**Kick-off: soccer robot kit**

Our customer, a consumer brand for construction toys, wants a small wheeled soccer robot that finds a ball, catches it and kicks it. Children from ten years up build it from a snap-together kit, at home or in a school club. The brand has the kit made under contract: 100,000 a year.

**Play**
- The ball is 75 mm across, weighs 0.1 kg and sends out pulsed infrared.
- The robot gathers a ball lying up to 70 mm to either side of its centre line, and notices one that rolls in at 0.1 m/s.
- The kicked ball leaves at 0.6 m/s or more.
- The robot turns on the spot, drives at 0.3 m/s on fresh cells, and knows its heading without marks round the field.
- It plays indoors on smooth, level floors.

**Size and supply**
- At most 300 mm long, 250 mm wide and 400 mm high; at most 1 kg ready to play.
- 9 V nominal, from cells that any shop sells. All drives together take 15 W at their rated load.

**Kit**
- It must fit the brand's existing system. Holes lie on an 8 mm grid, 4.9 mm across, counterbored 6 mm by 0.8 mm at both ends. Beams are 7.6 mm wide and 7.8 mm thick. Cross-shaped axles are 4.7 mm across, with 1.8 mm ribs.
- Children join and part the pieces by hand, without tools or glue, with no more than 50 N.
- Drives, sensors and controller must serve in other models too. Any cable may end up in any socket, and that must do no harm.

**Safety**
- IEC 62115 for electric toys applies. In particular, a cell put in backwards or a drive held fast must do no harm.

Processes and suppliers are open.

---

**What the ball asks for**

I start with the drives, because 15 W limits how many I may have. A 9 V can motor of 24 mm gives 5 mN m at 0.55 A, which is 4.95 W. Three of them take 14.9 W. Three omnidirectional wheels and a kicker would need four, or 19.8 W. A steered axle can't turn on the spot. So I take two driven wheels, a trailing caster, and the third motor for the kick.

Wheels and kicker share one geared servo, since the kit must serve other models. The heaviest robot allowed weighs 9.8 N. At a friction of 0.8 its tyres slip at 7.8 N, or 3.9 N x 21.6 mm = 0.085 N m a wheel. With 43.2 mm tyres, 0.3 m/s means 133 rpm, so the motor's 8200 rpm allow at most 61:1. I choose 48:1, because the kicker wants speed. That gives 171 rpm, and 5 mN m x 48 x 0.83 = 0.20 N m, which I rate at 0.17. The driver's limit of 1.3 A allows 0.5 N m.

**Kicking from above**

A push rod behind the ball is the obvious kicker. But a rack on an 8 mm pinion radius would move at only 0.14 m/s at this hub speed, and a cocked spring needs a latch of its own and sits loaded beside children's fingers. A swinging toe 61 mm from the hub moves at 17.8 rad/s x 0.061 m = 1.09 m/s with no further mechanism.

So the servo hangs upright from a boom, above the ball. Its two legs wait pointing up, and swing back, down and forward. Bare legs would come down on a ball that rests on the touch pad, so each carries an L-shaped toe that leads it and meets the ball from behind. The toes pass the 22 mm pad with 2.2 mm on each side. I join nothing between them, since it would hit the pad.

Eight grid steps above the drive axle the hub would sit 85.6 mm high, with a radius of 11.8 mm. That leaves 73.8 mm, too little for the ball. I put a 22 mm caster wheel on an axle at the same grid height as the drive axle, 136 mm behind it. The robot leans back 4.5 degrees, which would lift the hub's underside to 78 mm. But the boom may sag 5 mm, and 73 mm is too little again. So the hub sits nine steps up, with its underside at 86 mm, though this takes the toes 8 mm higher on the ball. A third layer of beams in the boom lifts the head and mast as well, since the head's beams lie close above the servo.

Two splayed beams form the funnel: 217 mm between their end holes, 80 mm at the throat. Each is closed into a triangle by a strut and a three-hole beam. At the throat the ball meets a double bevel gear on a sprung plunger. Its 0.1 N spring and the 0.2 N switch close after 0.5 mm, which takes 0.15 mJ; a ball at 0.1 m/s brings 0.5 mJ.

**Inside the servo**

The reduction is 40:10, 27:9, 20:10 and 20:10, with two idlers to bridge distance. A single worm would need fewer gears, but it locks, and a child turning a wheel by hand would load its teeth. Modules rise from 0.5 at the motor to 0.8 at the hub. At 0.5 N m the hub's teeth carry 0.5 / 0.008 = 62 N; over 5.1 mm width, with a form factor of 0.4, that is 38 MPa. Every mesh pairs acetal with nylon, because like plastics wear each other, and the two slow nylon gears are glass-filled. All but the hub's gear and the motor's pinion run on 1.5 mm steel pins, greased.

The hub's 9 mm journal runs in the case walls. Half the heaviest robot's weight, 24.5 mm outboard, puts about 12 N on the outer wall. At the driver's limit the hub's teeth add up to 49 N. Behind its lead-in the wall bears over 9 x 1 mm, so that makes about 7 MPa at worst. A slotted wheel and light barrier count the motor's turns. The ABS case splits in its middle plane; two spigots line it up and four screws close it. One spigot sits in a slot, so that the halves fit even if they shrink differently.

**Pieces by the million**

The robot holds 118 pins, or 11.8 million a year. That settles injection moulding for pins, beams, gears and shells. Beams are ABS with 2.4 mm pockets on both faces, which leave a 3 mm web where a solid block would sink. Pins and pinned connectors are nylon, since their lips must bend again and again; cross axles are acetal. Tyres are natural rubber, stretched 4 % onto ABS rims. The key mat is compression moulded in silicone, and the cell contacts are stamped from spring steel.

A 9 V block would be the smallest supply, but with an ohm or two inside it would lose 2 to 3 V at the drives' 1.65 A. I take six AA cells side by side. Their 87.6 mm go into a controller 112 mm long, and the contacts solder straight to its main board. Ribs 6 mm apart admit a cell's plus pip and keep its flat end off the plus contact.

I buy motors, fuses, cells, switches, display, speaker, steel pins, screws and six-core modular plugs and sockets. One kind of cable serves motors and sensors, with 5 V on the same core everywhere. Six cables run in free loops round the frame, clear of the legs.

The compass must stay away from motor magnets. The height limit leaves room for a mast, so I set it about 170 mm above the nearest motor, with stainless screws. The ball seeker looks over the pad, through a cap that passes infrared.

**Stiff enough on snap pins**

The drive servos would sag at the rear if only their front pins held them. Two cross axles tie their rails together, and two eleven-hole beams stay the front axle to the caster's beams. These run six steps back and eight up, so their ten steps meet the grid exactly.

The child builds the two sides, the sensor carrier and the upper works separately, sets the upper works on the carrier, and pushes the sides on. Wheels, legs and pad follow, and last the cables are plugged into the controller. Cells change behind a snap lid at the front; its toes hook in, and a sprung tab frees it.

**Against the memo**

- Finding the ball: open. The seeker's infrared receivers aren't in the model yet; their range and field of view have to be worked out.
- Gathering at 70 mm: not shown until the head is braced. The funnel takes a ball up to about 84 mm off centre, and under a sagging boom the hub leaves 86 - 5 = 81 mm for the 75 mm ball, but the 5 mm are a guess, to be measured. A head that a hard kick has left low can still hold the ball short of the pad.
- Noticing a ball at 0.1 m/s: open on the same point. A straight ball brings 0.5 mJ, and the switch and spring take 0.15 mJ. One that slides in along the funnel keeps only 0.06 m/s, of which 0.035 m/s points at the pad. That brings 0.06 mJ, which is too little, so the spring and switch must be lighter.
- Kick of 0.6 m/s: to be tested. I estimate 0.75 to 1.0 m/s for toes 8 mm lower than these. At the bottom of their swing these reach down to 33 mm, still below the ball's middle at 37.5 mm, but what the height does to the kick only a trial will show.
- Turning on the spot: met, as each wheel has its own motor and the caster swivels. Speed: met, 0.38 m/s free against 0.3, and about 0.34 m/s even at the torque where the tyres slip.
- Heading: to be tested near running motors.
- Size: met, 224 of 250 mm wide and 340 of 400 mm high; 248 mm long with the legs cocked, and about 277 of 300 mm when they point forward after a kick.
- Mass: about 910 g estimated (controller with cells 290, servos 240, the rest 380); to be weighed.
- Supply: met, 9 V from AA cells and 14.9 of 15 W for the drives.
- Kit sizes: met by beams (7.6 x 7.8 mm) and axles (4.7 mm); the servo hubs' holes are shallow and take only a short pin, and the rims' lack counterbores and lie partly off the grid. Both miss the standard and must change, unless the brand agrees. Reuse: met, as servos, sensors and controller have kit holes in threes and take the same plug.
- Hand force: to be tested; I expect 25 N to push a pin in and up to 45 N to draw it. Two drawn together would take 90 N, over the 50 N allowed, so the lips need gentler ramps wherever a piece can't be worked off pin by pin.
- Any cable in any socket: laid out so, to be tested.
- IEC 62115: to be tested. A reversed cell makes no contact. A held drive is limited to 1.3 A, and a resettable fuse guards the whole supply. But 1.3 A in the motor's 4.5 ohm still makes 7.6 W of heat in a closed ABS case, so each servo's board carries a resettable fuse for its motor. It holds the rated 0.55 A and opens at 1.2 A; one that holds 0.75 A would open only at 1.5 A, which the driver never lets through. In a warm case the fuse opens sooner, perhaps even under a long run at the rated load. That has to be tested, and so has how hot the case gets before it opens, or on weak cells that may not open it. The controller must also cut a drive whose encoder stands still, which isn't programmed yet.
- Level floors: to be tested. The touch sensor's foot clears the floor by only 3.6 mm unloaded, the servo rails by 3.9 mm, and I expect 2 to 3 mm under the robot's weight. A mat's edge will catch them.

Kit beams bring some weak spots, and none is settled yet. The boom may sag 2 to 5 mm, for which the hub's height leaves room. A hard kick may throw the head back 13 to 22 mm and leave it low, to be lifted by hand; the legs may then touch the frame or floor. Diagonal beams must brace the head to the frame; their places, clear of legs and cables, have to be worked out and tried with hard kicks. Each arm hangs on one long pin: 6 N at its tip, 71 mm away, is 0.43 N m, or about 47 MPa in the nylon, without counting the pin's window. Moist nylon yields at about 50 MPa, so each arm needs a second hold on the frame, which the model still lacks. There is no brake, and the stop key, which resets the processor and cuts the power, is the only stop; the brand has yet to say whether that will do.

I have yet to put the head's braces and the arms' second holds into the model that follows, and I won't release it without them.

design.py (build123d, millimetres) builds the pieces and their assembly, and ends with product, the parts list, where each made piece names the folder of its shop programs. Its other words: bodies: what moves as one, the first standing still; joins: how the copies of a body hold; joints: a tree, each at 0 in the pose drawn; stops: copies that meet at the end of a range; couples: gears, screws, belts and cables; followers: pushed along until they touch; rolls: how it runs on the floor; springs: their two ends; cables: drawn only; order: each copy with the way it comes from, and how far; show: about six seconds of the product at work; along: threaded on before the wire is fixed; yearly: how many are made in a year; spec: the ratings, loads, sizes and flows of such a product; drives: what moves each axis; tools: tool points with their payload. Part 1 of 3:

FILE: design.py
"""A two-wheeled soccer robot with a swinging striker, built from a snap-together robot kit."""
from collections import defaultdict
from contextlib import contextmanager
from functools import cache
from math import acos, asin, atan2, cos, degrees, dist, pi, radians, sin, tan

from build123d import *


# ---- Kit standard: grid, pin hole, pin, cross axle
PITCH = 8
DRAFT, CORE_DRAFT = 0.6, 1
SHUT_OFF = 3                            # the edges of an opening lean so far where the mould's halves shut on each other
CORNER_R, RIB_R = 0.6, 0.3              # inside corners of shells and rims, half a wall; roots of ribs
BEAM_W, BEAM_T = 7.6, 7.8
HOLE_D, SINK_D, SINK_DEPTH = 4.9, 6.0, 0.8      # the counterbore leaves a wall that fills
POCKET_W, POCKET_WAIST, POCKET_R, POCKET_DEPTH = 5.2, 2.4, 4.0, 2.4
BEND = 53.13
PIN_D, PIN_BORE, COLLAR_D, COLLAR_FLAT = 4.8, 3.1, 5.8, 2.45        # the collar's flat, from the axis
LIP_D, LIP_L, LIP_BACK, LIP_LEAD = 5.7, 0.9, 0.25, 0.5  # a lip is ramped both ways: about 25 N puts a pin in, and up to 45 N draws it
SLIT_W, SLIT_L, BAND, BAND_L = 1.4, 6.6, 0.08, 1.2      # the friction band stands so far off the shank
RIDGE_D, WINDOW_W, WINDOW_L = 5.2, 0.6, 11              # a long pin's middle has a slight ridge, which gives 0.15 into a narrow window: about 25 N moves a beam over it, either way
END_PLAY = 0.1
AXLE_D, AXLE_RIB, AXLE_SHORT, AXLE_TIP = 4.7, 1.8, 0.4, 0.5
GRIP, GRIP_LAND = 0.08, 2.8             # cross bores are this much tighter than the axle, over this length; their moulds must hold 0.02
BUSH_D, BUSH_WAIST, BUSH_RIM = 7.4, 6.7, 1.2

# ---- Wheels and pad
TYRE_D, TYRE_W, TYRE_WALL, TYRE_SHOULDER = 43.2, 22, 2.4, 2.5
TYRE_BORE = 27.4                        # the beads stretch 4 % onto the rim
GROOVES, GROOVE_W, GROOVE_DEPTH, SIPES = (-5.4, -1.8, 1.8, 5.4), 1, 0.6, 30
RIM_D, RIM_W, RIM_SEAT, RIM_LIP, RIM_WALL, RIM_BOSS, SPOKES = 30.4, 20, 28.4, 1.3, 1.3, 7.6, 6
RIM_BOSS_ENDS = (-11.4, 6)              # its inner end stops on the servo's hub, and keeps the tyre 1.6 off the frame
RIM_RELIEF = (5.4, 0.6)                 # in that end, for the stub of the hub's gate: across, deep
CASTER_D, CASTER_RIM, CASTER_WEB = 22, 2, 1.6
PAD_TEETH, PAD_BEVEL, PAD_DISH, PAD_WEB = 20, 2.6, 13, 3

# ---- Servo: x from the hub toward the socket, y toward the ribbed cover, z along the hub
WALL = 1.3
NOSE_R, NOSE_END, NOSE_H, CASE_EDGE = 11.7, 51, 7, 1.2
FLANK_FROM, FLANK_ANGLE, FLANK_BLEND = 14.5, 6.5, 40    # behind the hub the nose swells toward the drum
BULGE_R, WAIST_H, BELLY, REAR = 12.2, 11.9, -4.2, 84.6
RAMP = ((33.2, 11.7), (49.5, 29.3))
DRUM, DRUM_R, DRUM_H, DRUM_CHAMFER = (63, 15.5), 19.5, 19.9, 2.2
LUG_HOLES = [(PITCH * i, 2 * PITCH) for i in (1, 2, 3)]
RAIL_HOLES = [(PITCH * i, -PITCH) for i in (7, 8, 9)]
RAIL_END, RAIL_BAR = 78, 2
CHEEK_Y, CHEEK_R = (10, 21), 4
COVER_H, COVER_FROM, COVER_R, COVER_IN, COVER_LIP, COVER_TOP = 11, 134, 19.2, 16.9, 1.5, 30
COVER_RIBS, COVER_RIB_STEP, COVER_GROOVE, COVER_DIMPLE = 8, 10, 2, (81, 26.3)
TAIL, TAIL_Y, TAIL_H = 98, (11.5, 27.5), 8
SERVO_SCREWS, SCREW_SEAT = ((13, -8.2), (45, -8.2), (80.4, -0.5)), 4
DRUM_SCREW, DRUM_SCREW_SEAT = (62.2, 29.5), 16.6        # it shuts the case over motor and cover
SCREW_D, PILOT_D, CLEAR_D, HEAD_ROOM, BOSS_D = 2.2, 1.7, 2.4, 4.5, 4.6
HUB_D, HUB_H, HUB_GAP = 23.6, 13, 0.1                   # its faces stand 1.1 proud of the case, so that the striker clears the drum by more than its bearing rocks
JOURNAL_D, JOURNAL_PLAY, HUB_END, HUB_FLATS, HUB_BEAD = 9, 0.2, 8.4, 7, (0.2, 1.2)      # the bead: high, long
LEAD_IN, SPIGOT_D, SPIGOT_L, SPIGOT_PLAY = 0.3, 4.2, 2.8, 0.1           # two spigots line the halves up before the gear pins meet their holes
SPIGOT_SLOT, DOWEL_PLAY = 0.5, 0.1      # the rear spigot sits in a slot, so much longer than wide, which points at the front one; the gear pins' room in the motor case
MOTOR, MOTOR_D, MOTOR_Z, SHAFT_D, SHAFT_FLAT, SHAFT_GRIP = (64, 14.5), 24.4, (-15.5, 3.5), 2, 0.7, 0.04
MOTOR_PEGS, PEG_D, POST_D, CRADLE_Z = ((6, 6), (-6, -5)), 1.5, 3.2, -10         # the pegs take the motor one way round only
DOWEL_D, DOWEL_L, DOWEL_GRIP, DOWEL_BOSS, GEAR_BORE = 1.5, 12, 0.02, 3.6, 1.6
BOSS_FACES, GEAR_PLAY = (-3.8, 4.2), 0.15               # between which the three slow gears run; end play a side
BRACE_T, BRACE_Z = 1.2, 10.6            # the ribs between the motor's posts and its idler's boss: thick, and their free edge
IDLER_PEG = (2.4, 2.6)                  # across, from the idler's pin
LEVELS = {"hub": (-5.5, -0.4), "third": (0, 3.1), "second": (3.5, 5.5), "first": (6.2, 8.9), "encoder": (6.4, 7.9)}
PRESSURE_ANGLE, BACKLASH, DEDENDUM = 20, 0.1, 1.3
# Teeth, pins and journals are greased with a PTFE grease for plastics. The hub's teeth bear 13 MPa at the rated torque, and 38 at the drivers' limit.
# teeth, module, profile shift: 40/10 x 27/9 x 20/10 x 20/10 = 48
HUB_20, IDLER_13, THIRD_10 = (20, 0.8, 0.3), (13, 0.8, 0.15), (10, 0.8, 0.35)
THIRD_20, SECOND_10 = (20, 0.8, -0.25), (10, 0.8, 0.35)         # the wheel's shift keeps its tips off the idler's pin
SECOND_27, FIRST_9 = (27, 0.7, -0.3), (9, 0.7, 0.35)
FIRST_40, IDLER_30, PINION_10, ENCODER_32 = (40, 0.5, 0), (30, 0.5, 0), (10, 0.5, 0.35), (32, 0.5, 0)
ENCODER_SLOTS, SLOT_RING, SLOT_W = 12, (4.6, 6.6), 1.3
SERVO_BOARD_X, SMALL_BOARD_T, SERVO_BOARD_Y, SERVO_BOARD_W = 82.1, 1, (3.5, 13, 26), (21, 12.6)
FORK = (5.7, 4, 5.5, 3, 1.2)            # reach, width, height, gap and base of a TCUT1600: 0.75 on each side of the wheel
MOTOR_SOCKET = (4.8, 9.5)               # its mouth, on the board
FUSE, FUSE_AT = (5, 4.5, 1.1), (0, 16.2)                # the motor's resettable fuse, size 2018, between its socket and the cable socket's pegs

# ---- 6P6C modular socket and plug: the mouth lies at y = 0 and looks toward +y; without their contacts and legs
JACK_W, JACK_H, JACK_L = 12.2, 12, 13                   # Wayconn MJEA-660X1
JACK_PEGS, UPRIGHT_PEGS = ((-6, -6), (6, -6)), ((-3.8, 0), (3.8, 0))    # board locks: from a side-entry socket's mouth, from an upright one's middle
JACK_PEG_D, JACK_PEG_L, JACK_PEG_HOLE = 2.2, 2.5, 2.3
PLUG_W, PLUG_H, PLUG_L, PLUG_IN, PLUG_Z = 9.65, 6.6, 21, 12.3, -1
LATCH_W, LATCH_T, LATCH_GAP, BARB = 5.8, 0.8, 0.8, 0.5
# JST PH two-pole socket and plug, for the leads of motors and speaker: wide, long, high
LEAD_SOCKET, LEAD_PLUG, LEAD_PLUG_IN, LEAD_PITCH, LEAD_KEY, LEAD_NUB = (7.9, 7.6, 5.5), (5.8, 6.85, 4.5), 4.85, 2, 1, 0.35

# ---- Sensor: y toward the socket, z up, the origin on its axis over the foot's middle hole
SENSOR_W, SENSOR_H, SENSOR_R, SENSOR_REAR, SENSOR_BACK = 23, 22, 4, 12.5, 4
SENSOR_FRONT, CAP_SEAM, SKIRT_SEAM, CAP_EDGE, SENSOR_EDGE = -31.5, -22.5, -12.5, 1.5, 0.8
PLUNGER_D, PLUNGER_OUT, FLUTE_D, FLUTE_AT, FLUTE_L = 8, 6, 3.6, 4.5, 4.5
SENSOR_BOARD_Z, SENSOR_BOARD_W, SENSOR_BOARD_Y, SENSOR_DISH = -6.5, 19, (-29.4, 8.1), 2.4
SENSOR_SCREWS, TONGUE_W, LEDGE_X = ((-5.6, -17.5), (5.6, -17.5)), 15.4, 8.2
HOOD_LIP = (13, 1.5, 1.1)               # of the top, under the cap's hood: wide, long, thick
PLUNGER_FLANGE, SHOULDER_D, STEM_D, STROKE = 10, 3.4, 2, 3
# The spring presses with 0.1 N. With the switch's own, 0.3 N and 0.15 mJ close the contact: a 0.1 kg ball does that from 0.06 m/s.
SPRING_D, SPRING_WIRE, SPRING_SEAT, SPRING_FREE, SPRING_COILS = 4.2, 0.25, -19.5, 11, 10
SWITCH_Y, SWITCH_W, SWITCH_STROKE, BUTTON_D, BUTTON_IN = (-12.5, -5), 6, 3.5, 2.4, 2

# ---- Controller: x along it, z from the back toward the display
BRICK_L, BRICK_W, BRICK_T, BRICK_R, BRICK_SEAM, BRICK_WALL = 112, 72, 40, 5, 31, 1.5
LID_L, LID_W, LID_DEPTH, LID_R, LID_SLOPE, LID_RIB = 96, 55.8, 8, 4, 10, 1
CLIP_W, CLIP_T, CLIP_Y, CLIP_TOP, CLIP_TAB, CATCH = 6.5, 1.1, (26.7, 30.6), 10, (14, 11), 0.8     # the lid's sprung catch: its legs' inner faces; its tab, wide and long
SIDE_HOLES_X, SIDE_HOLES_Z = (-2 * PITCH, 2 * PITCH), (4, 12, 20)
PORTS_Y = (-24, -8, 8, 24)
CELL_D, CELL_L, CELL_PITCH, CELL_Z, CELLS = 14.3, 50.3, 14.6, 3.5, 6        # IEC AA
BAY_L, BAY_W, BAY_Z = 88.6, 52, 10.8
GUARD_Y, GUARD_GAP, GUARD_T, GUARD_RAMP, PLUS_MARK = 24, 6, 1.2, 2.5, (5, 1, 0.3)   # only a cell's plus pip reaches the contact between two ribs
TOE_W, TOE_L, TOE_TOP = 5.6, 1, 3       # the lid's two rigid hooks; its catch is as wide
BRICK_SCREWS, BRICK_SCREW_SEAT = [(x, y) for x in (-37, 37) for y in (-31, 31)], 14
MAIN_BOARD_Z, MAIN_BOARD_T, MAIN_BOARD_L, MAIN_BOARD_W, MAIN_NOTCH = 17, 1.6, 107, 68, (8.8, 6.1)
DISPLAY, DISPLAY_SIZE, DISPLAY_TOP, HEADER_X = (-19, 0), (34, 48, 3), 36.5, 14
WINDOW_SIZE, WINDOW_LEDGE, LEDGE_T = (28, 42), 2, 1.2   # the pane is glued on a ledge, 2 clear of the display's glass
GATE_RELIEF = (5, 0.55)                 # in the rebate's two long sides, for the stub of the pane's gate: wide, from the pane
KEY_X, KEY_STEP, KEY_SIZE, STOP_KEY, MAT_T, KEY_PROUD, KEY_SWITCH_H = 13, 14, 10, (26, 6), 1.6, 1, 18
MAT_PEGS, MAT_PEG_D, MAT_GRIP = [(x, y) for x in (9.5, 27) for y in (-20.5, 20.5)], 2, 0.1
SPEAKER, SPEAKER_D, SPEAKER_T, GRILLE, SPEAKER_SOCKET = (42, 0), 18, 4, (4, 3, 1.4, 10), (36, -5)
USB, USB_LEGS = (12, 16, 11), (10.3, 12.04, 2.3)        # USB type B; its two legs: behind the mouth, apart, hole
CONTACT_T, CONTACT_W, CONTACT_R, CONTACT_TIP = 0.3, 4, 1.8, 3.4
CONTACT_TAIL, CONTACT_TAILS, CONTACT_HOLE = 0.8, (-1.1, 1.1), 1
CONTACT_BACK, CONTACT_ROOM = 27.2, (24.1, 27.8)         # its back leans on the bay's roof; the room in which it springs
CONTACT_ANGLE, CONTACT_TIP_ANGLE, CONTACT_FREE = 15, 35, 5      # free, it leans so much further: its tip flares 1.6, and it gives 2 N on the shortest AA cell, 7 N on the longest
CONTACT_SQUEEZE, CONTACT_CROWN = 0.2, 0.15              # into the cell; its rounded crown, over the corner of its back

# ---- The robot, in grid steps from the middle of the wheel axis
AXLE_Z = TYRE_D / 2
SERVO_I, KICKER, CASTER_J = 6, (0, -7, 9), 16
STANCE = degrees(asin((AXLE_Z - CASTER_D / 2) / ((CASTER_J + 1) * PITCH)))      # it leans back on its caster: unloaded, the kicker stands 11 over a 75 mm ball
STAY_FOOT, STAY_HEAD = (8, -1), (14, 7)                 # the two ends of a stay, rearward and up
BRICK_AT, SEEKER_AT, TOUCH_AT, COMPASS_AT = (0, 7.5, 12), (0, 8, 5), (0, 9, 1), (-1, -4, 38)
COCKED, SWING = 20, 280                 # the striker leans back from upright, and swings so far on
LINK_HOLES = (4, 5)                     # the link's pins stand so many holes from the arm's elbow, in the guide and in the strut: where a kit beam closes the triangle unstrained
CABLE_D = 2.5
LEAD_D, LEAD_COLOURS = 0.9, ("black plastic", "red plastic")
# The ways of the inner leads from their plugs; the speaker's are long enough to lay the controller's top aside
MOTOR_LEADS = (((78.9, 9.5, -10.8), (77.8, 11.6, -14.6), (75.2, 12.5, -16.6), (72.2, 12.5, -16.7)), ((79.2, 12, -11), (78.3, 15, -14.4), (75.4, 16.4, -16.6), (72.2, 16.5, -16.7)))
SPEAKER_LEAD = ((35.5, -14, 24), (29, -23, 28), (21, -20, 30), (22, -11, 30), (31, -5, 29.5), (37.5, -2, 30), (40, -1, 34.5))

X, Y, Z = Vector(1, 0, 0), Vector(0, 1, 0), Vector(0, 0, 1)
LOW = (Align.CENTER, Align.CENTER, Align.MIN)
LEAN, CORE_LEAN, SHUT_LEAN = [tan(radians(angle)) for angle in (DRAFT, CORE_DRAFT, SHUT_OFF)]


def polar(origin, radius, angle):
    return origin[0] + radius * cos(radians(angle)), origin[1] + radius * sin(radians(angle))


def heading(a, b):
    return degrees(atan2(b[1] - a[1], b[0] - a[0]))


def centres(a, b):
    """Centre distance of two gears."""
    return a[1] * ((a[0] + b[0]) / 2 + a[2] + b[2])


IDLER_AT = polar((0, 0), centres(HUB_20, IDLER_13), 13)
THIRD_AT = polar(IDLER_AT, centres(IDLER_13, THIRD_10), -15)
SECOND_AT = polar(THIRD_AT, centres(THIRD_20, SECOND_10), -2)
FIRST_AT = polar(SECOND_AT, centres(SECOND_27, FIRST_9), 33)
_a, _b, _c = centres(FIRST_40, IDLER_30), centres(IDLER_30, PINION_10), dist(FIRST_AT, MOTOR)
MOTOR_IDLER_AT = polar(FIRST_AT, _a, heading(FIRST_AT, MOTOR) + degrees(acos((_a**2 + _c**2 - _b**2) / (2 * _a * _c))))
ENCODER_AT = polar(MOTOR, centres(PINION_10, ENCODER_32), -42)
DOWELS = [(at, -DOWEL_L / 2) for at in (IDLER_AT, THIRD_AT, SECOND_AT)] + [(FIRST_AT, -1.3), (MOTOR_IDLER_AT, 3.8), (ENCODER_AT, 3.8)]
SERVO_JACK_Y = sum(TAIL_Y) / 2
FLANGE_BACK = NOSE_H + HUB_GAP
CELLS_X = [(n - (CELLS - 1) / 2) * CELL_PITCH for n in range(CELLS)]
PLUS_ENDS = [(x, -(-1)**n) for n, x in enumerate(CELLS_X)]          # each cell's place, and the way that its plus end looks
CONTACT_Y = CONTACT_BACK - CONTACT_T / 2
TOES_X = (-2 * CELL_PITCH, 2 * CELL_PITCH)
KEYS = [(KEY_X, 0), (KEY_X, -KEY_STEP), (KEY_X, KEY_STEP), (STOP_KEY[0], 0)]
CEILING = BRICK_T - BRICK_WALL
BOARD_TOP = MAIN_BOARD_Z + MAIN_BOARD_T
PORT_X = BRICK_L / 2 - 0.3
PORTS = [(side, y) for side in (-1, 1) for y in PORTS_Y if (side, y) != (-1, PORTS_Y[-1])]       # the eighth is USB
FORK_AT = (-sum(LEVELS["encoder"]) / 2, ENCODER_AT[1])


# ================================================================ shared features
def disc(d, at=(0, 0)):
    with BuildSketch() as s:
        with Locations(at):
            Circle(d / 2)
    return s.sketch


def oblong(length, width, radius=0, at=(0, 0)):
    with BuildSketch() as s:
        with Locations(at):
            RectangleRounded(length, width, radius) if radius else Rectangle(length, width)
    return s.sketch


def slot(d, longer, at, turn):
    with BuildSketch() as s:
        with Locations(at):
            SlotOverall(d + longer, d, rotation=turn)
    return s.sketch


def outline(*points):
    with BuildSketch() as s:
        Polygon(*points, align=None)
    return s.sketch


def inset(sketch, by):
    with BuildSketch() as s:
        add(sketch)
        offset(amount=-by, kind=Kind.INTERSECTION)
    return s.sketch


def drafted(sketch, z0, z1, edge=0, taper=DRAFT):
    """The sketch drawn from z0 to z1, narrowing on its way; edge rounds its far rim."""
    with BuildPart() as p:
        extrude(sketch, abs(z1 - z0), dir=Z)
        if taper:
            draft(p.faces().filter_by(lambda f: abs(f.normal_at().Z) < 0.5), Plane.XY, taper)
        if edge:
            fillet(p.edges().group_by(Axis.Z)[-1], edge)
        if z1 < z0:
            mirror(about=Plane.XY, mode=Mode.REPLACE)
    return Pos(0, 0, z0) * p.part


def straight(sketch, z0, z1):
    return drafted(sketch, z0, z1, taper=0)


def block(x0, x1, y0, y1, z0, z1):
    return straight(oblong(abs(x1 - x0), abs(y1 - y0), at=((x0 + x1) / 2, (y0 + y1) / 2)), z0, z1)


def turned(*points):
    """A profile of (radius, z) revolved about z."""
    with BuildPart() as p:
        with BuildSketch(Plane.XZ):
            Polygon(*points, align=None)
        revolve(axis=Axis.Z)
    return p.part


@cache
def pin_hole():
    """The kit's pin hole through one beam, counterbored at both ends."""
    land, out = BEAM_T / 2 - SINK_DEPTH, BEAM_T / 2 + END_PLAY
    half = [(HOLE_D / 2 + land * CORE_LEAN, land), (SINK_D / 2 - SINK_DEPTH * CORE_LEAN, land), (SINK_D / 2, out), (0, out)]
    return turned(*[(r, -z) for r, z in half[::-1]], (HOLE_D / 2, 0), *half)


def pilot_hole(at, mouth, floor):
    """The cored hole of a tapping screw: its size holds at half its depth."""
    return drafted(disc(PILOT_D + abs(floor - mouth) * CORE_LEAN, at), mouth, floor, taper=CORE_DRAFT)


def lead_in(d, mouth, way, at=(0, 0)):
    """The chamfer of a hole whose mouth looks that way along z."""
    return Pos(*at, mouth) * turned((0, 0), (d / 2 + LEAD_IN, 0), (d / 2 - LEAD_IN, -way * 2 * LEAD_IN), (0, -way * 2 * LEAD_IN))


def spigot(d, root, tip, at):
    """A round peg with a chamfered tip."""
    back = tip + (LEAD_IN if root > tip else -LEAD_IN)
    return Pos(*at) * turned((0, root), (d / 2, root), (d / 2, back), (d / 2 - LEAD_IN, tip), (0, tip))


def cross(d, rib):
    with BuildSketch() as s:
        Rectangle(d + 1, rib)
        Rectangle(rib, d + 1)
        Circle(d / 2, mode=Mode.INTERSECT)
    return s.sketch


@cache
def cross_bore(below, above):
    """The kit's axle hole: it grips on a land about z = 0 and opens toward both mouths."""
    d, land = AXLE_D - GRIP, GRIP_LAND / 2
    with BuildPart() as p:
        extrude(cross(d, AXLE_RIB), land, both=True)
        for way, reach in ((-1, below), (1, above)):
            if reach > land:
                grow = 2 * (reach + END_PLAY - land) * LEAN
                loft([Pos(0, 0, way * land) * cross(d, AXLE_RIB), Pos(0, 0, way * (reach + END_PLAY)) * cross(d + grow, AXLE_RIB + grow)], ruled=True)
    return p.part


def gear(teeth, module, shift):
    """An involute spur gear's outline, with a tooth on +x. Each root is one full round that blends into both flanks."""
    alpha, pitch, step = radians(PRESSURE_ANGLE), teeth * module / 2, 360 / teeth
    base, root = pitch * cos(alpha), pitch - module * (DEDENDUM - shift)
    tip = pitch + module * (1 + shift)
    involute, slant = lambda a: tan(a) - a, lambda r: acos(min(base / r, 1))
    half = lambda r: degrees((pi / 2 + 2 * shift * tan(alpha) - BACKLASH / 2) / teeth + involute(alpha) - involute(slant(r)))
    foot = root
    for _ in range(10):         # where the round meets the flank
        gap = radians(step / 2 - half(foot))
        foot = root / cos(gap) + foot * tan(gap) * tan(pi / 4 - (slant(foot) + gap) / 2)
    start = max(base, foot)
    flank = (start, start + 0.4 * (tip - start), tip)
    at = lambda r, side, turn=0: polar((0, 0), r, turn + side * half(r))
    with BuildLine() as tooth:
        for side in (-1, 1):
            ThreePointArc(*[at(r, side) for r in flank])
            if foot < base:
                Line(at(foot, side), at(base, side))
        RadiusArc(at(tip, 1), at(tip, -1), tip)
        ThreePointArc(at(foot, 1), polar((0, 0), root, step / 2), at(foot, -1, step))
    with BuildSketch() as s:
        add(Face(Wire([edge.rotate(Axis.Z, n * step) for n in range(teeth) for edge in tooth.edges()])))
    return s.sketch


# ================================================================ beams and connectors
def bar(a, b, width=BEAM_W):
    """The rounded blank of a beam between two hole centres."""
    with BuildSketch() as s:
        with Locations(((a[0] + b[0]) / 2, (a[1] + b[1]) / 2)):
            SlotCenterToCenter(dist(a, b), width, rotation=heading(a, b))
    with BuildPart() as p:
        extrude(s.sketch, BEAM_T / 2, both=True, taper=DRAFT)
    return p.part


@cache
def pockets():
    """The four pockets that core a beam out between two holes."""
    with BuildSketch() as s:
        Rectangle(PITCH / 2, POCKET_W)
        Rectangle(PITCH, POCKET_WAIST, mode=Mode.SUBTRACT)
        with GridLocations(PITCH, 0, 2, 1):
            Circle(POCKET_R, mode=Mode.SUBTRACT)
    return Compound([solid for way in (1, -1) for solid in straight(s.sketch, way * (BEAM_T / 2 - POCKET_DEPTH), way * BEAM_T).solids()])


def row(first, second=1, angle=90):
    """Hole centres of a beam: the first leg runs along x from the origin, the second leaves it at an angle."""
    return [polar((0, 0), n * PITCH, angle) for n in range(second - 1, 0, -1)] + [(n * PITCH, 0) for n in range(first)]


def beam(holes, axle_holes=()):
    with BuildPart() as p:
        for end in {holes[0], holes[-1]} - {(0, 0)}:
            add(bar((0, 0), end))
        with Locations(*[at for n, at in enumerate(holes) if n not in axle_holes]):
            add(pin_hole(), mode=Mode.SUBTRACT)
        for n in axle_holes:
            with Locations(Pos(*holes[n]) * Rot(0, 0, heading((0, 0), holes[n]))):
                add(cross_bore(BEAM_T / 2, BEAM_T / 2), mode=Mode.SUBTRACT)
        with Locations(*[Pos((a[0] + b[0]) / 2, (a[1] + b[1]) / 2) * Rot(0, 0, heading(a, b)) for a, b in zip(holes, holes[1:]) if holes[0] == (0, 0) or (0, 0) not in (a, b)]):
            add(pockets(), mode=Mode.SUBTRACT)
    return p.part


def make_beam(holes):
    return beam(row(holes))


def make_l_beam_3x5():
    return beam(row(5, 3))


def make_l_beam_2x4():
    return beam(row(4, 2), axle_holes=(4,))


def make_bent_beam():
    return beam(row(6, 4, 180 - BEND), axle_holes=(0, 8))


def pin_bore(length, start=0):
    """The drafted core of a pin's end, along x."""
    return Rot(0, 90, 0) * drafted(disc(PIN_BORE + (length - start) * LEAN), length, start)


def pin_slit(length):
    with BuildSketch() as s:
        with Locations((length, 0)):
            SlotOverall(2 * SLIT_L, SLIT_W)
    return straight(s.sketch, -COLLAR_D, COLLAR_D)


def pin_window():
    with BuildSketch() as s:
        with Locations((PITCH - LIP_L / 2, 0)):
            SlotOverall(WINDOW_L, WINDOW_W)
    return straight(s.sketch, -COLLAR_D, COLLAR_D)


def lip_trim(heel, d):
    """What cuts a lip or ridge to two crescents: with its legs closed, it is as round as the hole."""
    with BuildPart() as p:
        with BuildSketch(Plane.YZ.offset(heel)):
            Circle(d)
            SlotOverall(d + END_PLAY, HOLE_D, mode=Mode.SUBTRACT)
        extrude(amount=LIP_L + SINK_DEPTH)
    return p.part


CROSSWISE = Rot(90, 0, 0)


@cache
def pin_end(length, root=0, floor=0):
    """One end of a pin, along x from the middle of its collar: a tube with a friction band, a lip on its slit tip, and a ridge where two beams meet on it."""
    r, lip, tip = PIN_D / 2, LIP_D / 2, length - END_PLAY
    profile = [(0, root), (COLLAR_D / 2, root), (COLLAR_D / 2, SINK_DEPTH), (r, SINK_DEPTH)]
    if length >= PITCH:
        profile += [(r + up, PITCH / 2 + at * BAND_L) for up, at in ((0, -1), (BAND, -0.5), (BAND, 0.5), (0, 1))]
    if length > PITCH:
        profile += [(r, PITCH - LIP_L), (RIDGE_D / 2, PITCH - LIP_BACK), (RIDGE_D / 2, PITCH), (r, PITCH + SINK_DEPTH)]
    profile += [(r, length - LIP_L), (lip, length - LIP_L + LIP_BACK), (lip, tip - LIP_LEAD), (r - BAND, tip), (0, tip)]
    with BuildPart() as p:
        add(turned(*profile), rotation=(0, 90, 0))
        add(pin_bore(length, floor), mode=Mode.SUBTRACT)
        if length > PITCH:
            add([lip_trim(PITCH - LIP_L, RIDGE_D), pin_window()], mode=Mode.SUBTRACT)
        with Locations(Location() if length == PITCH else CROSSWISE):
            add([lip_trim(length - LIP_L, LIP_D), pin_slit(length)], mode=Mode.SUBTRACT)
    return p.part


def pin(ahead, behind):
    """A flat on the collar keeps the gate's stub off the counterbore."""
    with BuildPart() as p:
        add(pin_end(ahead))
        add(pin_end(behind), rotation=(0, 0, 180))
        with Locations((0, 0, COLLAR_FLAT)):
            Box(2 * SINK_DEPTH, COLLAR_D, COLLAR_D, align=LOW, mode=Mode.SUBTRACT)
    return p.part


def make_pin():
    return pin(PITCH, PITCH)


def make_long_pin():
    return pin(2 * PITCH, PITCH)


def make_short_pin():
    """The short end's slit runs on through the collar, crosswise to the other, so that its legs are as long."""
    with BuildPart() as p:
        add(pin(PITCH, PITCH // 2))
        add(Rot(0, 0, 180) * CROSSWISE * pin_slit(PITCH // 2), mode=Mode.SUBTRACT)
    return p.part


# Where a connector's own pins start, and which way they point
STRAIGHT_PINS = [((x, y * PITCH / 2), 90 * y) for x in (0, 2 * PITCH) for y in (-1, 1)]
CORNER_PINS = [((x, -PITCH / 2), -90) for x in (0, 2 * PITCH)] + [((-PITCH / 2, y), 180) for y in (0, 2 * PITCH)]
STUB_ROOT, STUB_FLOOR, CONNECTOR_WINDOW = -1.4, 0.2, (1.6, 2.4)


def connector(holes, stubs):
    with BuildPart() as p:
        for end in holes[1:]:
            add(bar(holes[0], end))
            with Locations(Rot(0, 0, heading(holes[0], end)) * Pos(PITCH, 0)):
                Box(*CONNECTOR_WINDOW, PITCH, mode=Mode.SUBTRACT)
                with GridLocations(PITCH, 0, 2, 1):
                    add(pockets(), mode=Mode.SUBTRACT)
        with Locations(*[Pos(*at) * Rot(0, 0, turn) for at, turn in stubs]):
            add(pin_end(PITCH, STUB_ROOT, STUB_FLOOR))
        with Locations(*holes):
            add(pin_hole(), mode=Mode.SUBTRACT)
    return p.part


def make_straight_connector():
    with BuildPart() as p:
        add(connector([(0, 0), (2 * PITCH, 0)], STRAIGHT_PINS))
        with Locations((PITCH, 0)):
            add(pin_hole(), rotation=(90, 0, 0), mode=Mode.SUBTRACT)
    return p.part


def corner_hole(turn, beyond=0):
    """The hole between two pins of the corner connector, cored from their side."""
    middle = (PITCH, 0) if turn == -90 else (0, PITCH)
    land, tip = BEAM_T / 2 - SINK_DEPTH, LIP_L / 2 - PITCH / 2
    core = turned((0, tip), (HOLE_D / 2 + tip * LEAN, tip), (HOLE_D / 2 + land * LEAN, land), (SINK_D / 2, land), (SINK_D / 2, PITCH / 2 + beyond), (0, PITCH / 2 + beyond))
    return Pos(*middle) * Rot(0, 0, turn) * Rot(0, 90, 0) * core


def make_corner_connector():
    with BuildPart() as p:
        add(connector([(0, 0), (2 * PITCH, 0), (0, 2 * PITCH)], CORNER_PINS))
        for turn, seat in ((-90, (PITCH, PITCH / 2)), (180, (PITCH / 2, PITCH))):
            add(corner_hole(turn), mode=Mode.SUBTRACT)
            for way in (1, -1):         # a notch takes the collar of a pin
                add(drafted(oblong(SINK_D + END_PLAY, 2 * LIP_L), way * PITCH / 2, 0).moved(Pos(*seat) * Rot(0, 0, turn + 90)), mode=Mode.SUBTRACT)
    return p.part


def cross_block(holes, bore):
    """Pin holes along z, and at the origin a bore across them, along y."""
    with BuildPart() as p:
        add(bar((-PITCH, 0), (holes * PITCH, 0)))
        with BuildSketch(Plane.XZ):
            Circle(BEAM_T / 2)
            Rectangle((holes + 1) * PITCH, BEAM_T, align=(Align.MIN, Align.CENTER))
        extrude(amount=PITCH, both=True, mode=Mode.INTERSECT)
        add(bore, rotation=(90, 0, 0), mode=Mode.SUBTRACT)
        with Locations(*row(holes + 1)[1:]):
            add(pin_hole(), mode=Mode.SUBTRACT)
        with Locations(*[(x + PITCH / 2, 0) for x, _ in row(holes)[1:]]):
            add(pockets(), mode=Mode.SUBTRACT)
    return p.part


def make_caster_block():
    return cross_block(2, cross_bore(BEAM_T / 2, BEAM_T / 2))


def make_guide_block():
    return cross_block(3, pin_hole())


def make_axle(steps):
    half, r = (steps * PITCH - AXLE_SHORT) / 2, AXLE_D / 2
    with BuildPart() as p:
        extrude(Plane.YZ * cross(AXLE_D, AXLE_RIB), half, both=True)
        add(turned((0, -half), (r - AXLE_TIP, -half), (r + AXLE_TIP, 2 * AXLE_TIP - half), (r + AXLE_TIP, half - 2 * AXLE_TIP), (r - AXLE_TIP, half), (0, half)), rotation=(0, 90, 0), mode=Mode.INTERSECT)
    return p.part


def bush(length):
    half = length / 2 - END_PLAY
    side = [(BUSH_WAIST / 2, half - BUSH_RIM - 0.3), (BUSH_D / 2, half - BUSH_RIM), (BUSH_D / 2, half), (0, half)]
    with BuildPart() as p:
        add(turned(*[(r, -z) for r, z in side[::-1]], *side))
        add(cross_bore(half, half), mode=Mode.SUBTRACT)
    return p.part


def make_bush():
    return bush(PITCH)


def make_half_bush():
    return bush(PITCH / 2)


# ================================================================ wheels and pad
def make_rim():
    half, seat = RIM_W / 2, RIM_SEAT / 2
    side = [(seat, half - RIM_LIP), (RIM_D / 2, half - RIM_LIP), (RIM_D / 2, half), (0, half)]
    with BuildPart() as p:
        add(turned(*[(r, -z) for r, z in side[::-1]], *side))
        for way, end in zip((-1, 1), RIM_BOSS_ENDS):
            add(drafted(disc(RIM_SEAT - 2 * RIM_WALL), way * half, way * RIM_WALL / 2), mode=Mode.SUBTRACT)
            add(drafted(disc(RIM_BOSS), 0, end))
            for n in range(SPOKES // 2):
                add(drafted(oblong(RIM_SEAT - RIM_WALL, RIM_WALL), 0, way * half / 2), rotation=(0, 0, n * 360 / SPOKES))
        fillet(p.edges().filter_by(lambda e: RIM_WALL / 3 < abs(e.center().Z) < half / 3 and e.is_interior), CORNER_R)
        with PolarLocations(PITCH, SPOKES, start_angle=180 / SPOKES):
            Cylinder(HOLE_D / 2, RIM_W, mode=Mode.SUBTRACT)
        add(cross_bore(-RIM_BOSS_ENDS[0], RIM_BOSS_ENDS[1]), mode=Mode.SUBTRACT)
        add(straight(disc(RIM_RELIEF[0]), RIM_BOSS_ENDS[0], RIM_BOSS_ENDS[0] + RIM_RELIEF[1]), mode=Mode.SUBTRACT)
    return p.part


def tyre_hollow():
    """The air room of the tyre, between its beads."""
    r, side = TYRE_D / 2 - TYRE_WALL, TYRE_W / 2 - TYRE_WALL
    half = [(r, side - 1.2), (r - 1.2, side), (RIM_D / 2 + 1, side), (RIM_SEAT / 2 + 0.8, side - 1.6), (0, side - 1.6)]
    return turned(*[(x, -z) for x, z in half[::-1]], *half)


def make_tyre():
    with BuildPart() as p:
        Cylinder(TYRE_D / 2, TYRE_W)
        fillet(p.edges().filter_by(GeomType.CIRCLE), TYRE_SHOULDER)
        add(tyre_hollow(), mode=Mode.SUBTRACT)
        Cylinder(TYRE_BORE / 2, TYRE_W, mode=Mode.SUBTRACT)
        for way in (1, -1):
            add(straight(disc(RIM_D + END_PLAY), way * (RIM_W / 2 - RIM_LIP), way * TYRE_W), mode=Mode.SUBTRACT)
        with BuildSketch(Plane.XZ):
            with Locations(*[(TYRE_D / 2, z) for z in GROOVES]):
                Rectangle(2 * GROOVE_DEPTH, GROOVE_W)
        revolve(axis=Axis.Z, mode=Mode.SUBTRACT)
        with Locations((0, 0, TYRE_W / 2), (0, 0, -TYRE_W / 2)):
            with PolarLocations(TYRE_D / 2, SIPES, start_angle=180 / SIPES):
                Box(2 * GROOVE_DEPTH, GROOVE_W, TYRE_W - 2 * (GROOVES[-1] + 1.5 * GROOVE_W), mode=Mode.SUBTRACT)
    return p.part


def make_caster_wheel():
    r, half, lean = CASTER_D / 2, BEAM_W / 2, 0.1
    side = [(r - 0.3, half - 1), (r - 0.9, half), (r - CASTER_RIM, half), (r - CASTER_RIM - lean, CASTER_WEB / 2), (BUSH_D / 2 + 0.3 + lean, CASTER_WEB / 2),
            (BUSH_D / 2 + 0.3, half), (HOLE_D / 2 + lean, half)]
    with BuildPart() as p:
        add(turned((HOLE_D / 2, 0), *[(x, -z) for x, z in side[::-1]], (r, 0), *side))
    return p.part


def make_pad_gear():
    """A double bevel gear, which serves as the touch pad."""
    half, r = BEAM_T / 2, PAD_TEETH / 2 + 1.2
    with BuildPart() as p:
        extrude(gear(PAD_TEETH, 1, 0), half, both=True)
        add(turned((0, -half), (r - PAD_BEVEL - 0.6, -half), (r, PAD_BEVEL - half), (r, half - PAD_BEVEL), (r - PAD_BEVEL - 0.6, half), (0, half)), mode=Mode.INTERSECT)
        with BuildSketch() as dish:
            Circle(PAD_DISH / 2)
            Rectangle(BUSH_D - 0.4, BUSH_D - 0.4, rotation=45, mode=Mode.SUBTRACT)
            for turn in (0, 90):
                Rectangle(PAD_DISH, WALL, rotation=turn, mode=Mode.SUBTRACT)
        for way in (1, -1):
            add(straight(dish.sketch, way * PAD_WEB / 2, way * half), mode=Mode.SUBTRACT)
        add(cross_bore(half, half), mode=Mode.SUBTRACT)
    return p.part


# ================================================================ servo
def nose_outline():
    with BuildSketch() as s:
        Circle(NOSE_R)
        Rectangle(NOSE_END, 2 * NOSE_R, align=(Align.MIN, Align.CENTER))
    return s.sketch


def flank(x):
    """Half the nose's width."""
    return NOSE_H + max(x - FLANK_FROM, 0) * tan(radians(FLANK_ANGLE))


@cache
def nose(by=0):
    """The case of the slow gears, or what lies so far under its skin."""
    front, back = -2 * NOSE_R, NOSE_END + 1
    with BuildPart() as p:
        add(drafted(inset(nose_outline(), by) if by else nose_outline(), -by, DRUM_H))
        with BuildSketch(Plane.XZ) as side:
            Polygon((front, -PITCH), (back, -PITCH), (back, flank(back) - by), (FLANK_FROM, NOSE_H - by), (front, NOSE_H - by), align=None)
            fillet(side.vertices().filter_by(lambda v: front < v.X < back), FLANK_BLEND)
        extrude(amount=2 * NOSE_R, both=True, mode=Mode.INTERSECT)
        fillet([e for e in p.edges() if e.bounding_box().min.Z > 1 and (e.center().X < 0 or abs(e.center().Y) > 1)], CORNER_R if by else CASE_EDGE)
    return p.part


def drum(by=0):
    """The motor's drum with its chamfered rim, or what lies so far under its skin."""
    r, high, cut = DRUM_R - DRUM_H * LEAN - by, DRUM_H - by, DRUM_CHAMFER - 0.6 * by
    with BuildPart() as p:
        add(turned((0, -by), (DRUM_R - by, -by), (r + cut * LEAN, high - cut), (r - cut, high), (0, high)))
        if not by:
            fillet(p.edges().filter_by(GeomType.CIRCLE).sort_by(Axis.Z)[1:], CASE_EDGE)
    return Pos(*DRUM) * p.part


def waist_outlines():
    """The bulge round the first gear, and the waist that runs from there to the board."""
    return [disc(2 * BULGE_R, FIRST_AT), outline(RAMP[0], (FIRST_AT[0], BELLY), (REAR, BELLY), (REAR, CHEEK_Y[1]), RAMP[1])]


def rail_outline():
    return outline((NOSE_END - 1, -NOSE_R), (RAIL_END, -NOSE_R), (REAR, BELLY + 0.2), (REAR - 2, BELLY + 2), (NOSE_END - 1, BELLY + 2))


def cheek_outline():
    with BuildSketch() as s:
        add(oblong(TAIL - REAR + 3, CHEEK_Y[1] - CHEEK_Y[0] - 0.2, at=((TAIL + REAR - 3) / 2, sum(CHEEK_Y) / 2)))
        fillet(s.vertices().group_by(Axis.X)[-1].sort_by(Axis.Y)[-1], CHEEK_R)
    return s.sketch


@cache
def case_blank():
    """The outside of one half of the servo, solid down to the split."""
    with BuildPart() as p:
        add([nose(), drum(), *[drafted(sketch, 0, WAIST_H, CASE_EDGE) for sketch in waist_outlines()]])
        add(drafted(rail_outline(), 0, WAIST_H))
        add(drafted(inset(cheek_outline(), -TAIL_H * SHUT_LEAN), 0, WAIST_H, 0.8, SHUT_OFF))
    return p.part


def rail_gap():
    """The gap between the rails takes a bush, and is closed by a bar at its rear."""
    top, below = WAIST_H - BEAM_T, -NOSE_R - 1
    with BuildPart() as p:
        add(drafted(outline((NOSE_END + 1, below), (RAIL_END - RAIL_BAR - 1, below), (REAR - RAIL_BAR, BELLY + 1), (NOSE_END + 1, BELLY + 1)), top, -1, taper=-SHUT_OFF))
        split(bisect_by=Plane((0, BELLY + 0.1, 0), z_dir=(0, -1, -LEAN)))
    return p.part


def cover_gap():
    """The drum's opening for the ribbed cover."""
    edge = polar(DRUM, 2 * DRUM_R, COVER_FROM)
    return drafted(outline(polar(DRUM, DRUM_R / 2, COVER_FROM), (TAIL + 1, CHEEK_Y[1]), (TAIL + 1, edge[1]), edge), 0, COVER_H, taper=SHUT_OFF)


@cache
def case_half():
    """What both halves share, drawn above the split."""
    with BuildPart() as p:
        add(case_blank())
        add([nose(WALL), drum(WALL), *[drafted(inset(sketch, WALL), -1, WAIST_H - WALL, CORNER_R) for sketch in waist_outlines()]], mode=Mode.SUBTRACT)
        add(rail_gap(), mode=Mode.SUBTRACT)
        heel = RAIL_HOLES[-1][0] + PITCH / 2 + 0.2
        add(drafted(outline((heel, WALL - NOSE_R + 0.2), (RAIL_END - 0.7, WALL - NOSE_R + 0.2), (REAR - 2.6, BELLY - 0.9), (heel, BELLY - 0.9)), -1, WAIST_H - WALL), mode=Mode.SUBTRACT)
        with Locations(*[(x, y, PITCH) for x, y in RAIL_HOLES]):
            add(pin_hole(), mode=Mode.SUBTRACT)
        # room for the cover and its socket box
        add(cover_gap(), mode=Mode.SUBTRACT)
        add(drafted(oblong(2 * (TAIL - RAIL_END), 2 * TAIL_H, at=(TAIL, TAIL_Y[0] - 0.2 + TAIL_H)), -1, TAIL_H + END_PLAY), mode=Mode.SUBTRACT)
        add(block(REAR + 0.1, TAIL + 1, CHEEK_Y[0] - 1, TAIL_Y[0], -1, TAIL_H + END_PLAY), mode=Mode.SUBTRACT)
        # the board's edge sits in a square seat; two ribs keep it against the rear wall, and take the push of the plug
        add(block(SERVO_BOARD_X - END_PLAY, REAR - WALL - WAIST_H * LEAN, SERVO_BOARD_Y[0] - 0.5, SERVO_BOARD_Y[1] + 0.5, TAIL_H + 1, WAIST_H - WALL), mode=Mode.SUBTRACT)
        for y, long, end in ((SERVO_BOARD_Y[0] - 0.6, 4.4, 2), (SERVO_BOARD_Y[1] - WALL / 2, WALL, TAIL_H + 0.6)):
            add(drafted(oblong(WALL, long, at=(SERVO_BOARD_X - WALL / 2 - END_PLAY, y)), WAIST_H - 1, end))
        Cylinder((JOURNAL_D + JOURNAL_PLAY) / 2, 2 * DRUM_H, mode=Mode.SUBTRACT)
        add(lead_in(JOURNAL_D + JOURNAL_PLAY, NOSE_H - WALL, -1), mode=Mode.SUBTRACT)
    return p.part


SCREW_FLOORS = [flank(x) for x, _ in SERVO_SCREWS[:2]] + [WAIST_H]
DOWEL_FLOORS = [flank(at[0]) for at, _ in DOWELS[:3]] + [WAIST_H, DRUM_H, DRUM_H]
SPIGOTS, ROOT = SERVO_SCREWS[::2], 0.8          # bosses start so far under the skin


def brace(a, b):
    """A rib under the drum's face, from the side of one post to that of another."""
    plan = Pos(*a) * Rot(0, 0, heading(a, b)) * oblong(dist(a, b) - 2 * BRACE_T, BRACE_T, at=(dist(a, b) / 2, 0))
    return drafted(plan, DRUM_H - ROOT, BRACE_Z)


def make_gear_case():
    """The half that carries the lug, the gear pins and the screw bosses."""
    lug = lambda wide, y: oblong(LUG_HOLES[-1][0] - LUG_HOLES[0][0] + PITCH / 2, wide, at=(LUG_HOLES[1][0], y))
    with BuildPart() as p:
        add(case_half())
        add(bar(LUG_HOLES[0], LUG_HOLES[-1]))
        add(drafted(lug(3, NOSE_R + 0.8), 0, BEAM_T / 2 - END_PLAY))
        add(drafted(lug(WALL, NOSE_R - WALL), WAIST_H, 0) & nose(ROOT))         # the wall is thicker at the lug
        with Locations(*LUG_HOLES):
            add(pin_hole(), mode=Mode.SUBTRACT)
        with Locations(*[(x + PITCH / 2, y) for x, y in LUG_HOLES[:-1]]):
            add(pockets(), mode=Mode.SUBTRACT)
        for at, floor in zip(SERVO_SCREWS, SCREW_FLOORS):
            add(drafted(disc(BOSS_D + 0.4, at), floor - ROOT, 0))
            if at in SPIGOTS:
                add(spigot(SPIGOT_D, 0, -SPIGOT_L, at))
            add(pilot_hole(at, -SPIGOT_L * (at in SPIGOTS), NOSE_H - 0.95), mode=Mode.SUBTRACT)
        add(drafted(disc(BOSS_D + 0.4, DRUM_SCREW), DRUM_H - ROOT, CRADLE_Z))
        add(pilot_hole(DRUM_SCREW, CRADLE_Z, CRADLE_Z + PITCH), mode=Mode.SUBTRACT)
        for (at, low), floor, face in zip(DOWELS, DOWEL_FLOORS, (BOSS_FACES[1],) * 3 + (LEVELS["first"][1] + GEAR_PLAY,) * 3):
            add(drafted(disc(DOWEL_BOSS, at), floor - ROOT, face))
            seat = low + DOWEL_L
            add([straight(disc(DOWEL_D - DOWEL_GRIP, at), seat - GRIP_LAND, seat), lead_in(DOWEL_D, face, -1, at)], mode=Mode.SUBTRACT)
            if face < seat - GRIP_LAND:
                add(drafted(disc(DOWEL_D + 2 * (seat - GRIP_LAND - face) * CORE_LEAN, at), face, seat - GRIP_LAND, taper=CORE_DRAFT), mode=Mode.SUBTRACT)
        # a peg keeps the idler off the third gear's rim, and a post keeps the pinion on its shaft
        add(drafted(disc(IDLER_PEG[0], polar(IDLER_AT, IDLER_PEG[1], heading(THIRD_AT, IDLER_AT))), NOSE_H - ROOT, LEVELS["hub"][1] + GEAR_PLAY))
        add(drafted(disc(POST_D, MOTOR), DRUM_H - ROOT, LEVELS["first"][1] + 0.9))
        posts = [(MOTOR[0] + dx, MOTOR[1] + dy) for dx, dy in MOTOR_PEGS]
        for at in posts:
            add([drafted(disc(POST_D, at), DRUM_H - ROOT, MOTOR_Z[1]), spigot(PEG_D, MOTOR_Z[1], MOTOR_Z[1] - PEG_D, at)])
        # the motor idler's pin is held at one end only: a triangle of ribs ties its boss to the motor's posts
        for a, b in zip([*posts, MOTOR_IDLER_AT], [MOTOR_IDLER_AT, *posts]):
            add(brace(a, b))
    return p.part


def screw_wells():
    """The counterbores of the screw heads, drawn above the split."""
    seats = [(at, SCREW_SEAT) for at in SERVO_SCREWS] + [(DRUM_SCREW, DRUM_SCREW_SEAT)]
    return [drafted(disc(HEAD_ROOM + 0.2, at), floor + 0.5, seat) for (at, seat), floor in zip(seats, SCREW_FLOORS + [DRUM_H])]

def make_motor_case():
    """The half that cradles the motor and takes the screw heads."""
    back, cradle = -MOTOR_Z[0], -CRADLE_Z
    (front, rear), seat, along = SPIGOTS, SPIGOT_D + SPIGOT_PLAY, heading(*SPIGOTS)
    with BuildPart() as p:
        add(case_half())
        # the boss of the rear spigot's slot, which fills its corner
        add(drafted(slot(HEAD_ROOM + 2.3, SPIGOT_SLOT, rear, along), WAIST_H - ROOT, 0))
        add(block(rear[0], REAR - ROOT, BELLY + ROOT, rear[1], 0, WAIST_H - ROOT))
        for at, floor in zip(SERVO_SCREWS, SCREW_FLOORS):
            add(drafted(disc(HEAD_ROOM + 2.2, at), floor - ROOT, 0))
            add(drafted(disc(CLEAR_D + 0.1, at), 0, SCREW_SEAT, taper=CORE_DRAFT), mode=Mode.SUBTRACT)
        add([straight(disc(seat, front), 0, SPIGOT_L + END_PLAY), lead_in(seat, 0, -1, front)], mode=Mode.SUBTRACT)
        add([straight(slot(seat, SPIGOT_SLOT, rear, along), 0, SPIGOT_L + END_PLAY), drafted(slot(seat + 2 * LEAD_IN, SPIGOT_SLOT, rear, along), 0, 2 * LEAD_IN, taper=45)], mode=Mode.SUBTRACT)
        for (at, low), floor, face in zip(DOWELS, DOWEL_FLOORS, (-BOSS_FACES[0],) * 3 + (0,)):
            add(drafted(disc(DOWEL_BOSS, at), floor - ROOT, face))
            add([straight(disc(DOWEL_D + DOWEL_PLAY, at), face, 0.05 - low), lead_in(DOWEL_D + DOWEL_PLAY, face, -1, at)], mode=Mode.SUBTRACT)
        # cradle: a stepped ring, open toward the board for the leads; the drum's screw passes through a boss on it
        add(drafted(disc(MOTOR_D + 2 * WALL + 0.7, MOTOR), DRUM_H - ROOT, cradle, taper=CORE_DRAFT))
        fillet(p.edges(Select.LAST).filter_by_position(Axis.Z, DRUM_H - WALL - END_PLAY, DRUM_H), CORNER_R)
        add([drafted(disc(BOSS_D + 0.4, DRUM_SCREW), DRUM_H - ROOT, cradle), drafted(disc(HEAD_ROOM + 2.2, DRUM_SCREW), DRUM_H - ROOT, back - 0.5)])
        add(drafted(disc(CLEAR_D + 0.2, DRUM_SCREW), cradle, DRUM_SCREW_SEAT), mode=Mode.SUBTRACT)
        add([drafted(disc(MOTOR_D + 0.4, MOTOR), cradle, back, taper=CORE_DRAFT), lead_in(MOTOR_D + 0.4, cradle, -1, MOTOR)], mode=Mode.SUBTRACT)
        add(drafted(disc(MOTOR_D - 2, MOTOR), back, DRUM_H - WALL, taper=CORE_DRAFT), mode=Mode.SUBTRACT)
        add(drafted(oblong(5, PITCH, at=(MOTOR[0] + MOTOR_D / 2, MOTOR[1])), cradle - 1, DRUM_H - WALL), mode=Mode.SUBTRACT)
        add(screw_wells(), mode=Mode.SUBTRACT)
        mirror(about=Plane.XY, mode=Mode.REPLACE)
    return p.part


def socket_pocket():
    return Plane.YZ * drafted(oblong(JACK_H + 1.6, JACK_W + 1.2, at=(SERVO_JACK_Y, 0)), TAIL + 0.5, DRUM[0] + COVER_IN / 2)


def make_servo_cover():
    high, edge = COVER_H - END_PLAY, polar(DRUM, 2 * DRUM_R, COVER_FROM - 0.5)
    with BuildPart() as half:
        add(drafted(disc(2 * COVER_R, DRUM), 0, high))
        add(drafted(oblong(REAR - DRUM[0], COVER_TOP - DRUM[1], 1.5, at=((REAR + DRUM[0]) / 2, (COVER_TOP + DRUM[1]) / 2)), 0, high))
        add(straight(disc(2 * (DRUM_R - WALL - 0.25), DRUM), high, high + COVER_LIP))
        add(drafted(disc(2 * COVER_IN + 0.2, DRUM), high + COVER_LIP, 0), mode=Mode.SUBTRACT)
        add(drafted(outline((DRUM[0], CHEEK_Y[1] + 1.2), (TAIL, CHEEK_Y[1] + 0.6), (TAIL, edge[1]), edge, polar(DRUM, DRUM_R / 2, COVER_FROM - 1)), 0, high + COVER_LIP, taper=SHUT_OFF), mode=Mode.INTERSECT)
        for n in range(COVER_RIBS):
            add(drafted(disc(COVER_GROOVE, polar(DRUM, COVER_R + 0.2, COVER_FROM - (n + 0.7) * COVER_RIB_STEP)), high, 0), mode=Mode.SUBTRACT)
        front = SERVO_BOARD_X + SMALL_BOARD_T + END_PLAY
        add(drafted(oblong(TAIL - front, TAIL_Y[1] - TAIL_Y[0], at=((TAIL + front) / 2, SERVO_JACK_Y)), 0, TAIL_H, 0.8))
        add(straight(disc(3, COVER_DIMPLE), high - 2.5, high), mode=Mode.SUBTRACT)
    with BuildPart() as p:
        add(half.part)
        mirror(about=Plane.XY)
        add(socket_pocket(), mode=Mode.SUBTRACT)
    return p.part


def hub_end(d):
    """The journal's end, with four flats that drive the flange."""
    with BuildSketch() as s:
        Circle(d / 2)
        Rectangle(HUB_FLATS, HUB_FLATS, mode=Mode.INTERSECT)
    return s.sketch


def hub_bead(way):
    """A ramped bead on the journal's four corners, over which the flange snaps."""
    (high, long), r = HUB_BEAD, HUB_END / 2
    profile = [(0, HUB_H - long), (r, HUB_H - long), (r + high, HUB_H - long + high), (r + high, HUB_H - long + 2 * high), (r - END_PLAY, HUB_H), (0, HUB_H)]
    return turned(*[(x, way * z) for x, z in profile]) & straight(oblong(HUB_FLATS, HUB_FLATS), 0, way * HUB_H)


def hub_groove():
    """It evens out the wall of the hub gear."""
    r, (low, high) = JOURNAL_D / 2, LEVELS["hub"]
    return turned((r + 0.2, high), (r + 0.3, (low + high) / 2), (r + 1.4, (low + high) / 2), (r + 1.5, high))


def make_hub_gear():
    low, high = LEVELS["hub"]
    with BuildPart() as p:
        add(straight(gear(*HUB_20), low, high))
        add(drafted(disc(JOURNAL_D + 2 * (NOSE_H - high) * LEAN), high, FLANGE_BACK))
        add(straight(disc(JOURNAL_D), low, -FLANGE_BACK))
        for way in (1, -1):
            add(straight(hub_end(HUB_END), 0, way * (HUB_H - HUB_BEAD[1])))
            add(hub_bead(way))
        add(hub_groove(), mode=Mode.SUBTRACT)
        add(cross_bore(HUB_H, HUB_H), mode=Mode.SUBTRACT)
    return p.part


def flange_pockets():
    """The flange's back: room for the pins' lips, and four blind pockets that even out the wall."""
    land = HUB_H + END_PLAY - PITCH / 2 + LIP_L
    sizes = ((SINK_D - 0.2, land), (4, FLANGE_BACK + 2.8))
    return [straight(disc(d, polar((0, 0), PITCH, 45 * n)), FLANGE_BACK, top) for n, (d, top) in enumerate(4 * sizes)]


def make_hub_flange():
    """z = 0 lies in the servo's middle; the holes take the short ends of pins."""
    with BuildPart() as p:
        add(drafted(disc(HUB_D), FLANGE_BACK, HUB_H, 0.7))
        add(straight(hub_end(HUB_END), FLANGE_BACK, HUB_H), mode=Mode.SUBTRACT)
        add(straight(hub_end(JOURNAL_D + END_PLAY), HUB_H - HUB_BEAD[1] - 0.05, HUB_H), mode=Mode.SUBTRACT)
        add(flange_pockets(), mode=Mode.SUBTRACT)
        with Locations((0, 0, HUB_H)):
            with PolarLocations(PITCH, 4):
                CounterBoreHole(HOLE_D / 2, SINK_D / 2 - 0.05, SINK_DEPTH)
    return p.part


SLOW_ENDS = (BOSS_FACES[0] + GEAR_PLAY, BOSS_FACES[1] - GEAR_PLAY)
LOW_RECESS, HIGH_RECESS = (-NOSE_H, SLOW_ENDS[0]), (NOSE_H, SLOW_ENDS[1])


def servo_gear(rims, sleeve=None, recess=None):
    """Toothed rims on one bore; a sleeve spaces them from the walls, and a recess clears the pin's boss."""
    with BuildPart() as p:
        for teeth, low, high in rims:
            add(straight(gear(*teeth), low, high))
        if sleeve:
            add(straight(disc(DOWEL_BOSS), *sleeve))
        if recess:
            add(straight(disc(DOWEL_BOSS + 0.4), *recess), mode=Mode.SUBTRACT)
        Cylinder(GEAR_BORE / 2, 2 * DRUM_H, mode=Mode.SUBTRACT)
        chamfer(p.edges().filter_by(lambda e: e.geom_type == GeomType.CIRCLE and e.is_closed and e.radius < GEAR_BORE), LEAD_IN)
    return p.part


def make_hub_idler():
    return servo_gear([(IDLER_13, *LEVELS["hub"])], recess=LOW_RECESS)


def make_third_gear():
    return servo_gear([(THIRD_10, LEVELS["hub"][0], LEVELS["third"][0]), (THIRD_20, *LEVELS["third"])], (0, SLOW_ENDS[1]), LOW_RECESS)


def make_second_gear():
    return servo_gear([(SECOND_10, LEVELS["third"][0] - 0.2, LEVELS["second"][0]), (SECOND_27, *LEVELS["second"])], (SLOW_ENDS[0], 0), HIGH_RECESS)


def make_first_gear():
    return servo_gear([(FIRST_9, GEAR_PLAY, LEVELS["first"][0]), (FIRST_40, *LEVELS["first"])])


def make_motor_idler():
    return servo_gear([(IDLER_30, *LEVELS["first"])], (MOTOR_Z[1] + 0.2, LEVELS["first"][0]))


def make_encoder_wheel():
    with BuildPart() as p:
        add(servo_gear([(ENCODER_32, *LEVELS["encoder"])], (MOTOR_Z[1] + 0.2, LEVELS["first"][1])))
        with PolarLocations(sum(SLOT_RING) / 2, ENCODER_SLOTS):
            Box(SLOT_RING[1] - SLOT_RING[0], SLOT_W, 2 * DRUM_H, mode=Mode.SUBTRACT)
    return p.part


def shaft_flat(d):
    with BuildSketch() as s:
        Circle(d / 2)
        with Locations((SHAFT_FLAT + d / 2, 0)):
            Rectangle(d, d, mode=Mode.SUBTRACT)
    return s.sketch


def make_pinion():
    low, high = LEVELS["first"][0] - 0.5, LEVELS["first"][1] + 0.3
    with BuildPart() as p:
        add(straight(gear(*PINION_10), low, high))
        add(straight(shaft_flat(SHAFT_D - SHAFT_GRIP), low, high), mode=Mode.SUBTRACT)
    return p.part


def make_motor():
    with BuildPart() as p:
        add(straight(disc(MOTOR_D), *MOTOR_Z))
        chamfer(p.edges().filter_by(GeomType.CIRCLE), 0.4)
        add(straight(disc(6.2), MOTOR_Z[1], MOTOR_Z[1] + 1.5))
        add(straight(disc(SHAFT_D + 0.05), MOTOR_Z[0] + 1, DRUM_H), mode=Mode.SUBTRACT)
        for at in MOTOR_PEGS:
            add(straight(disc(PEG_D + 0.1, at), MOTOR_Z[1] - 2, MOTOR_Z[1]), mode=Mode.SUBTRACT)
        with Locations(*[(PITCH, y, MOTOR_Z[0]) for y in (-2, 2)]):
            Box(0.4, 1.5, 4)        # terminals
    return p.part


def make_motor_shaft():
    with BuildPart() as p:
        add(straight(disc(SHAFT_D), MOTOR_Z[0] + 1.05, LEVELS["first"][0] - 0.5))
        add(straight(shaft_flat(SHAFT_D), 0, LEVELS["first"][1] + 0.5))
    return p.part
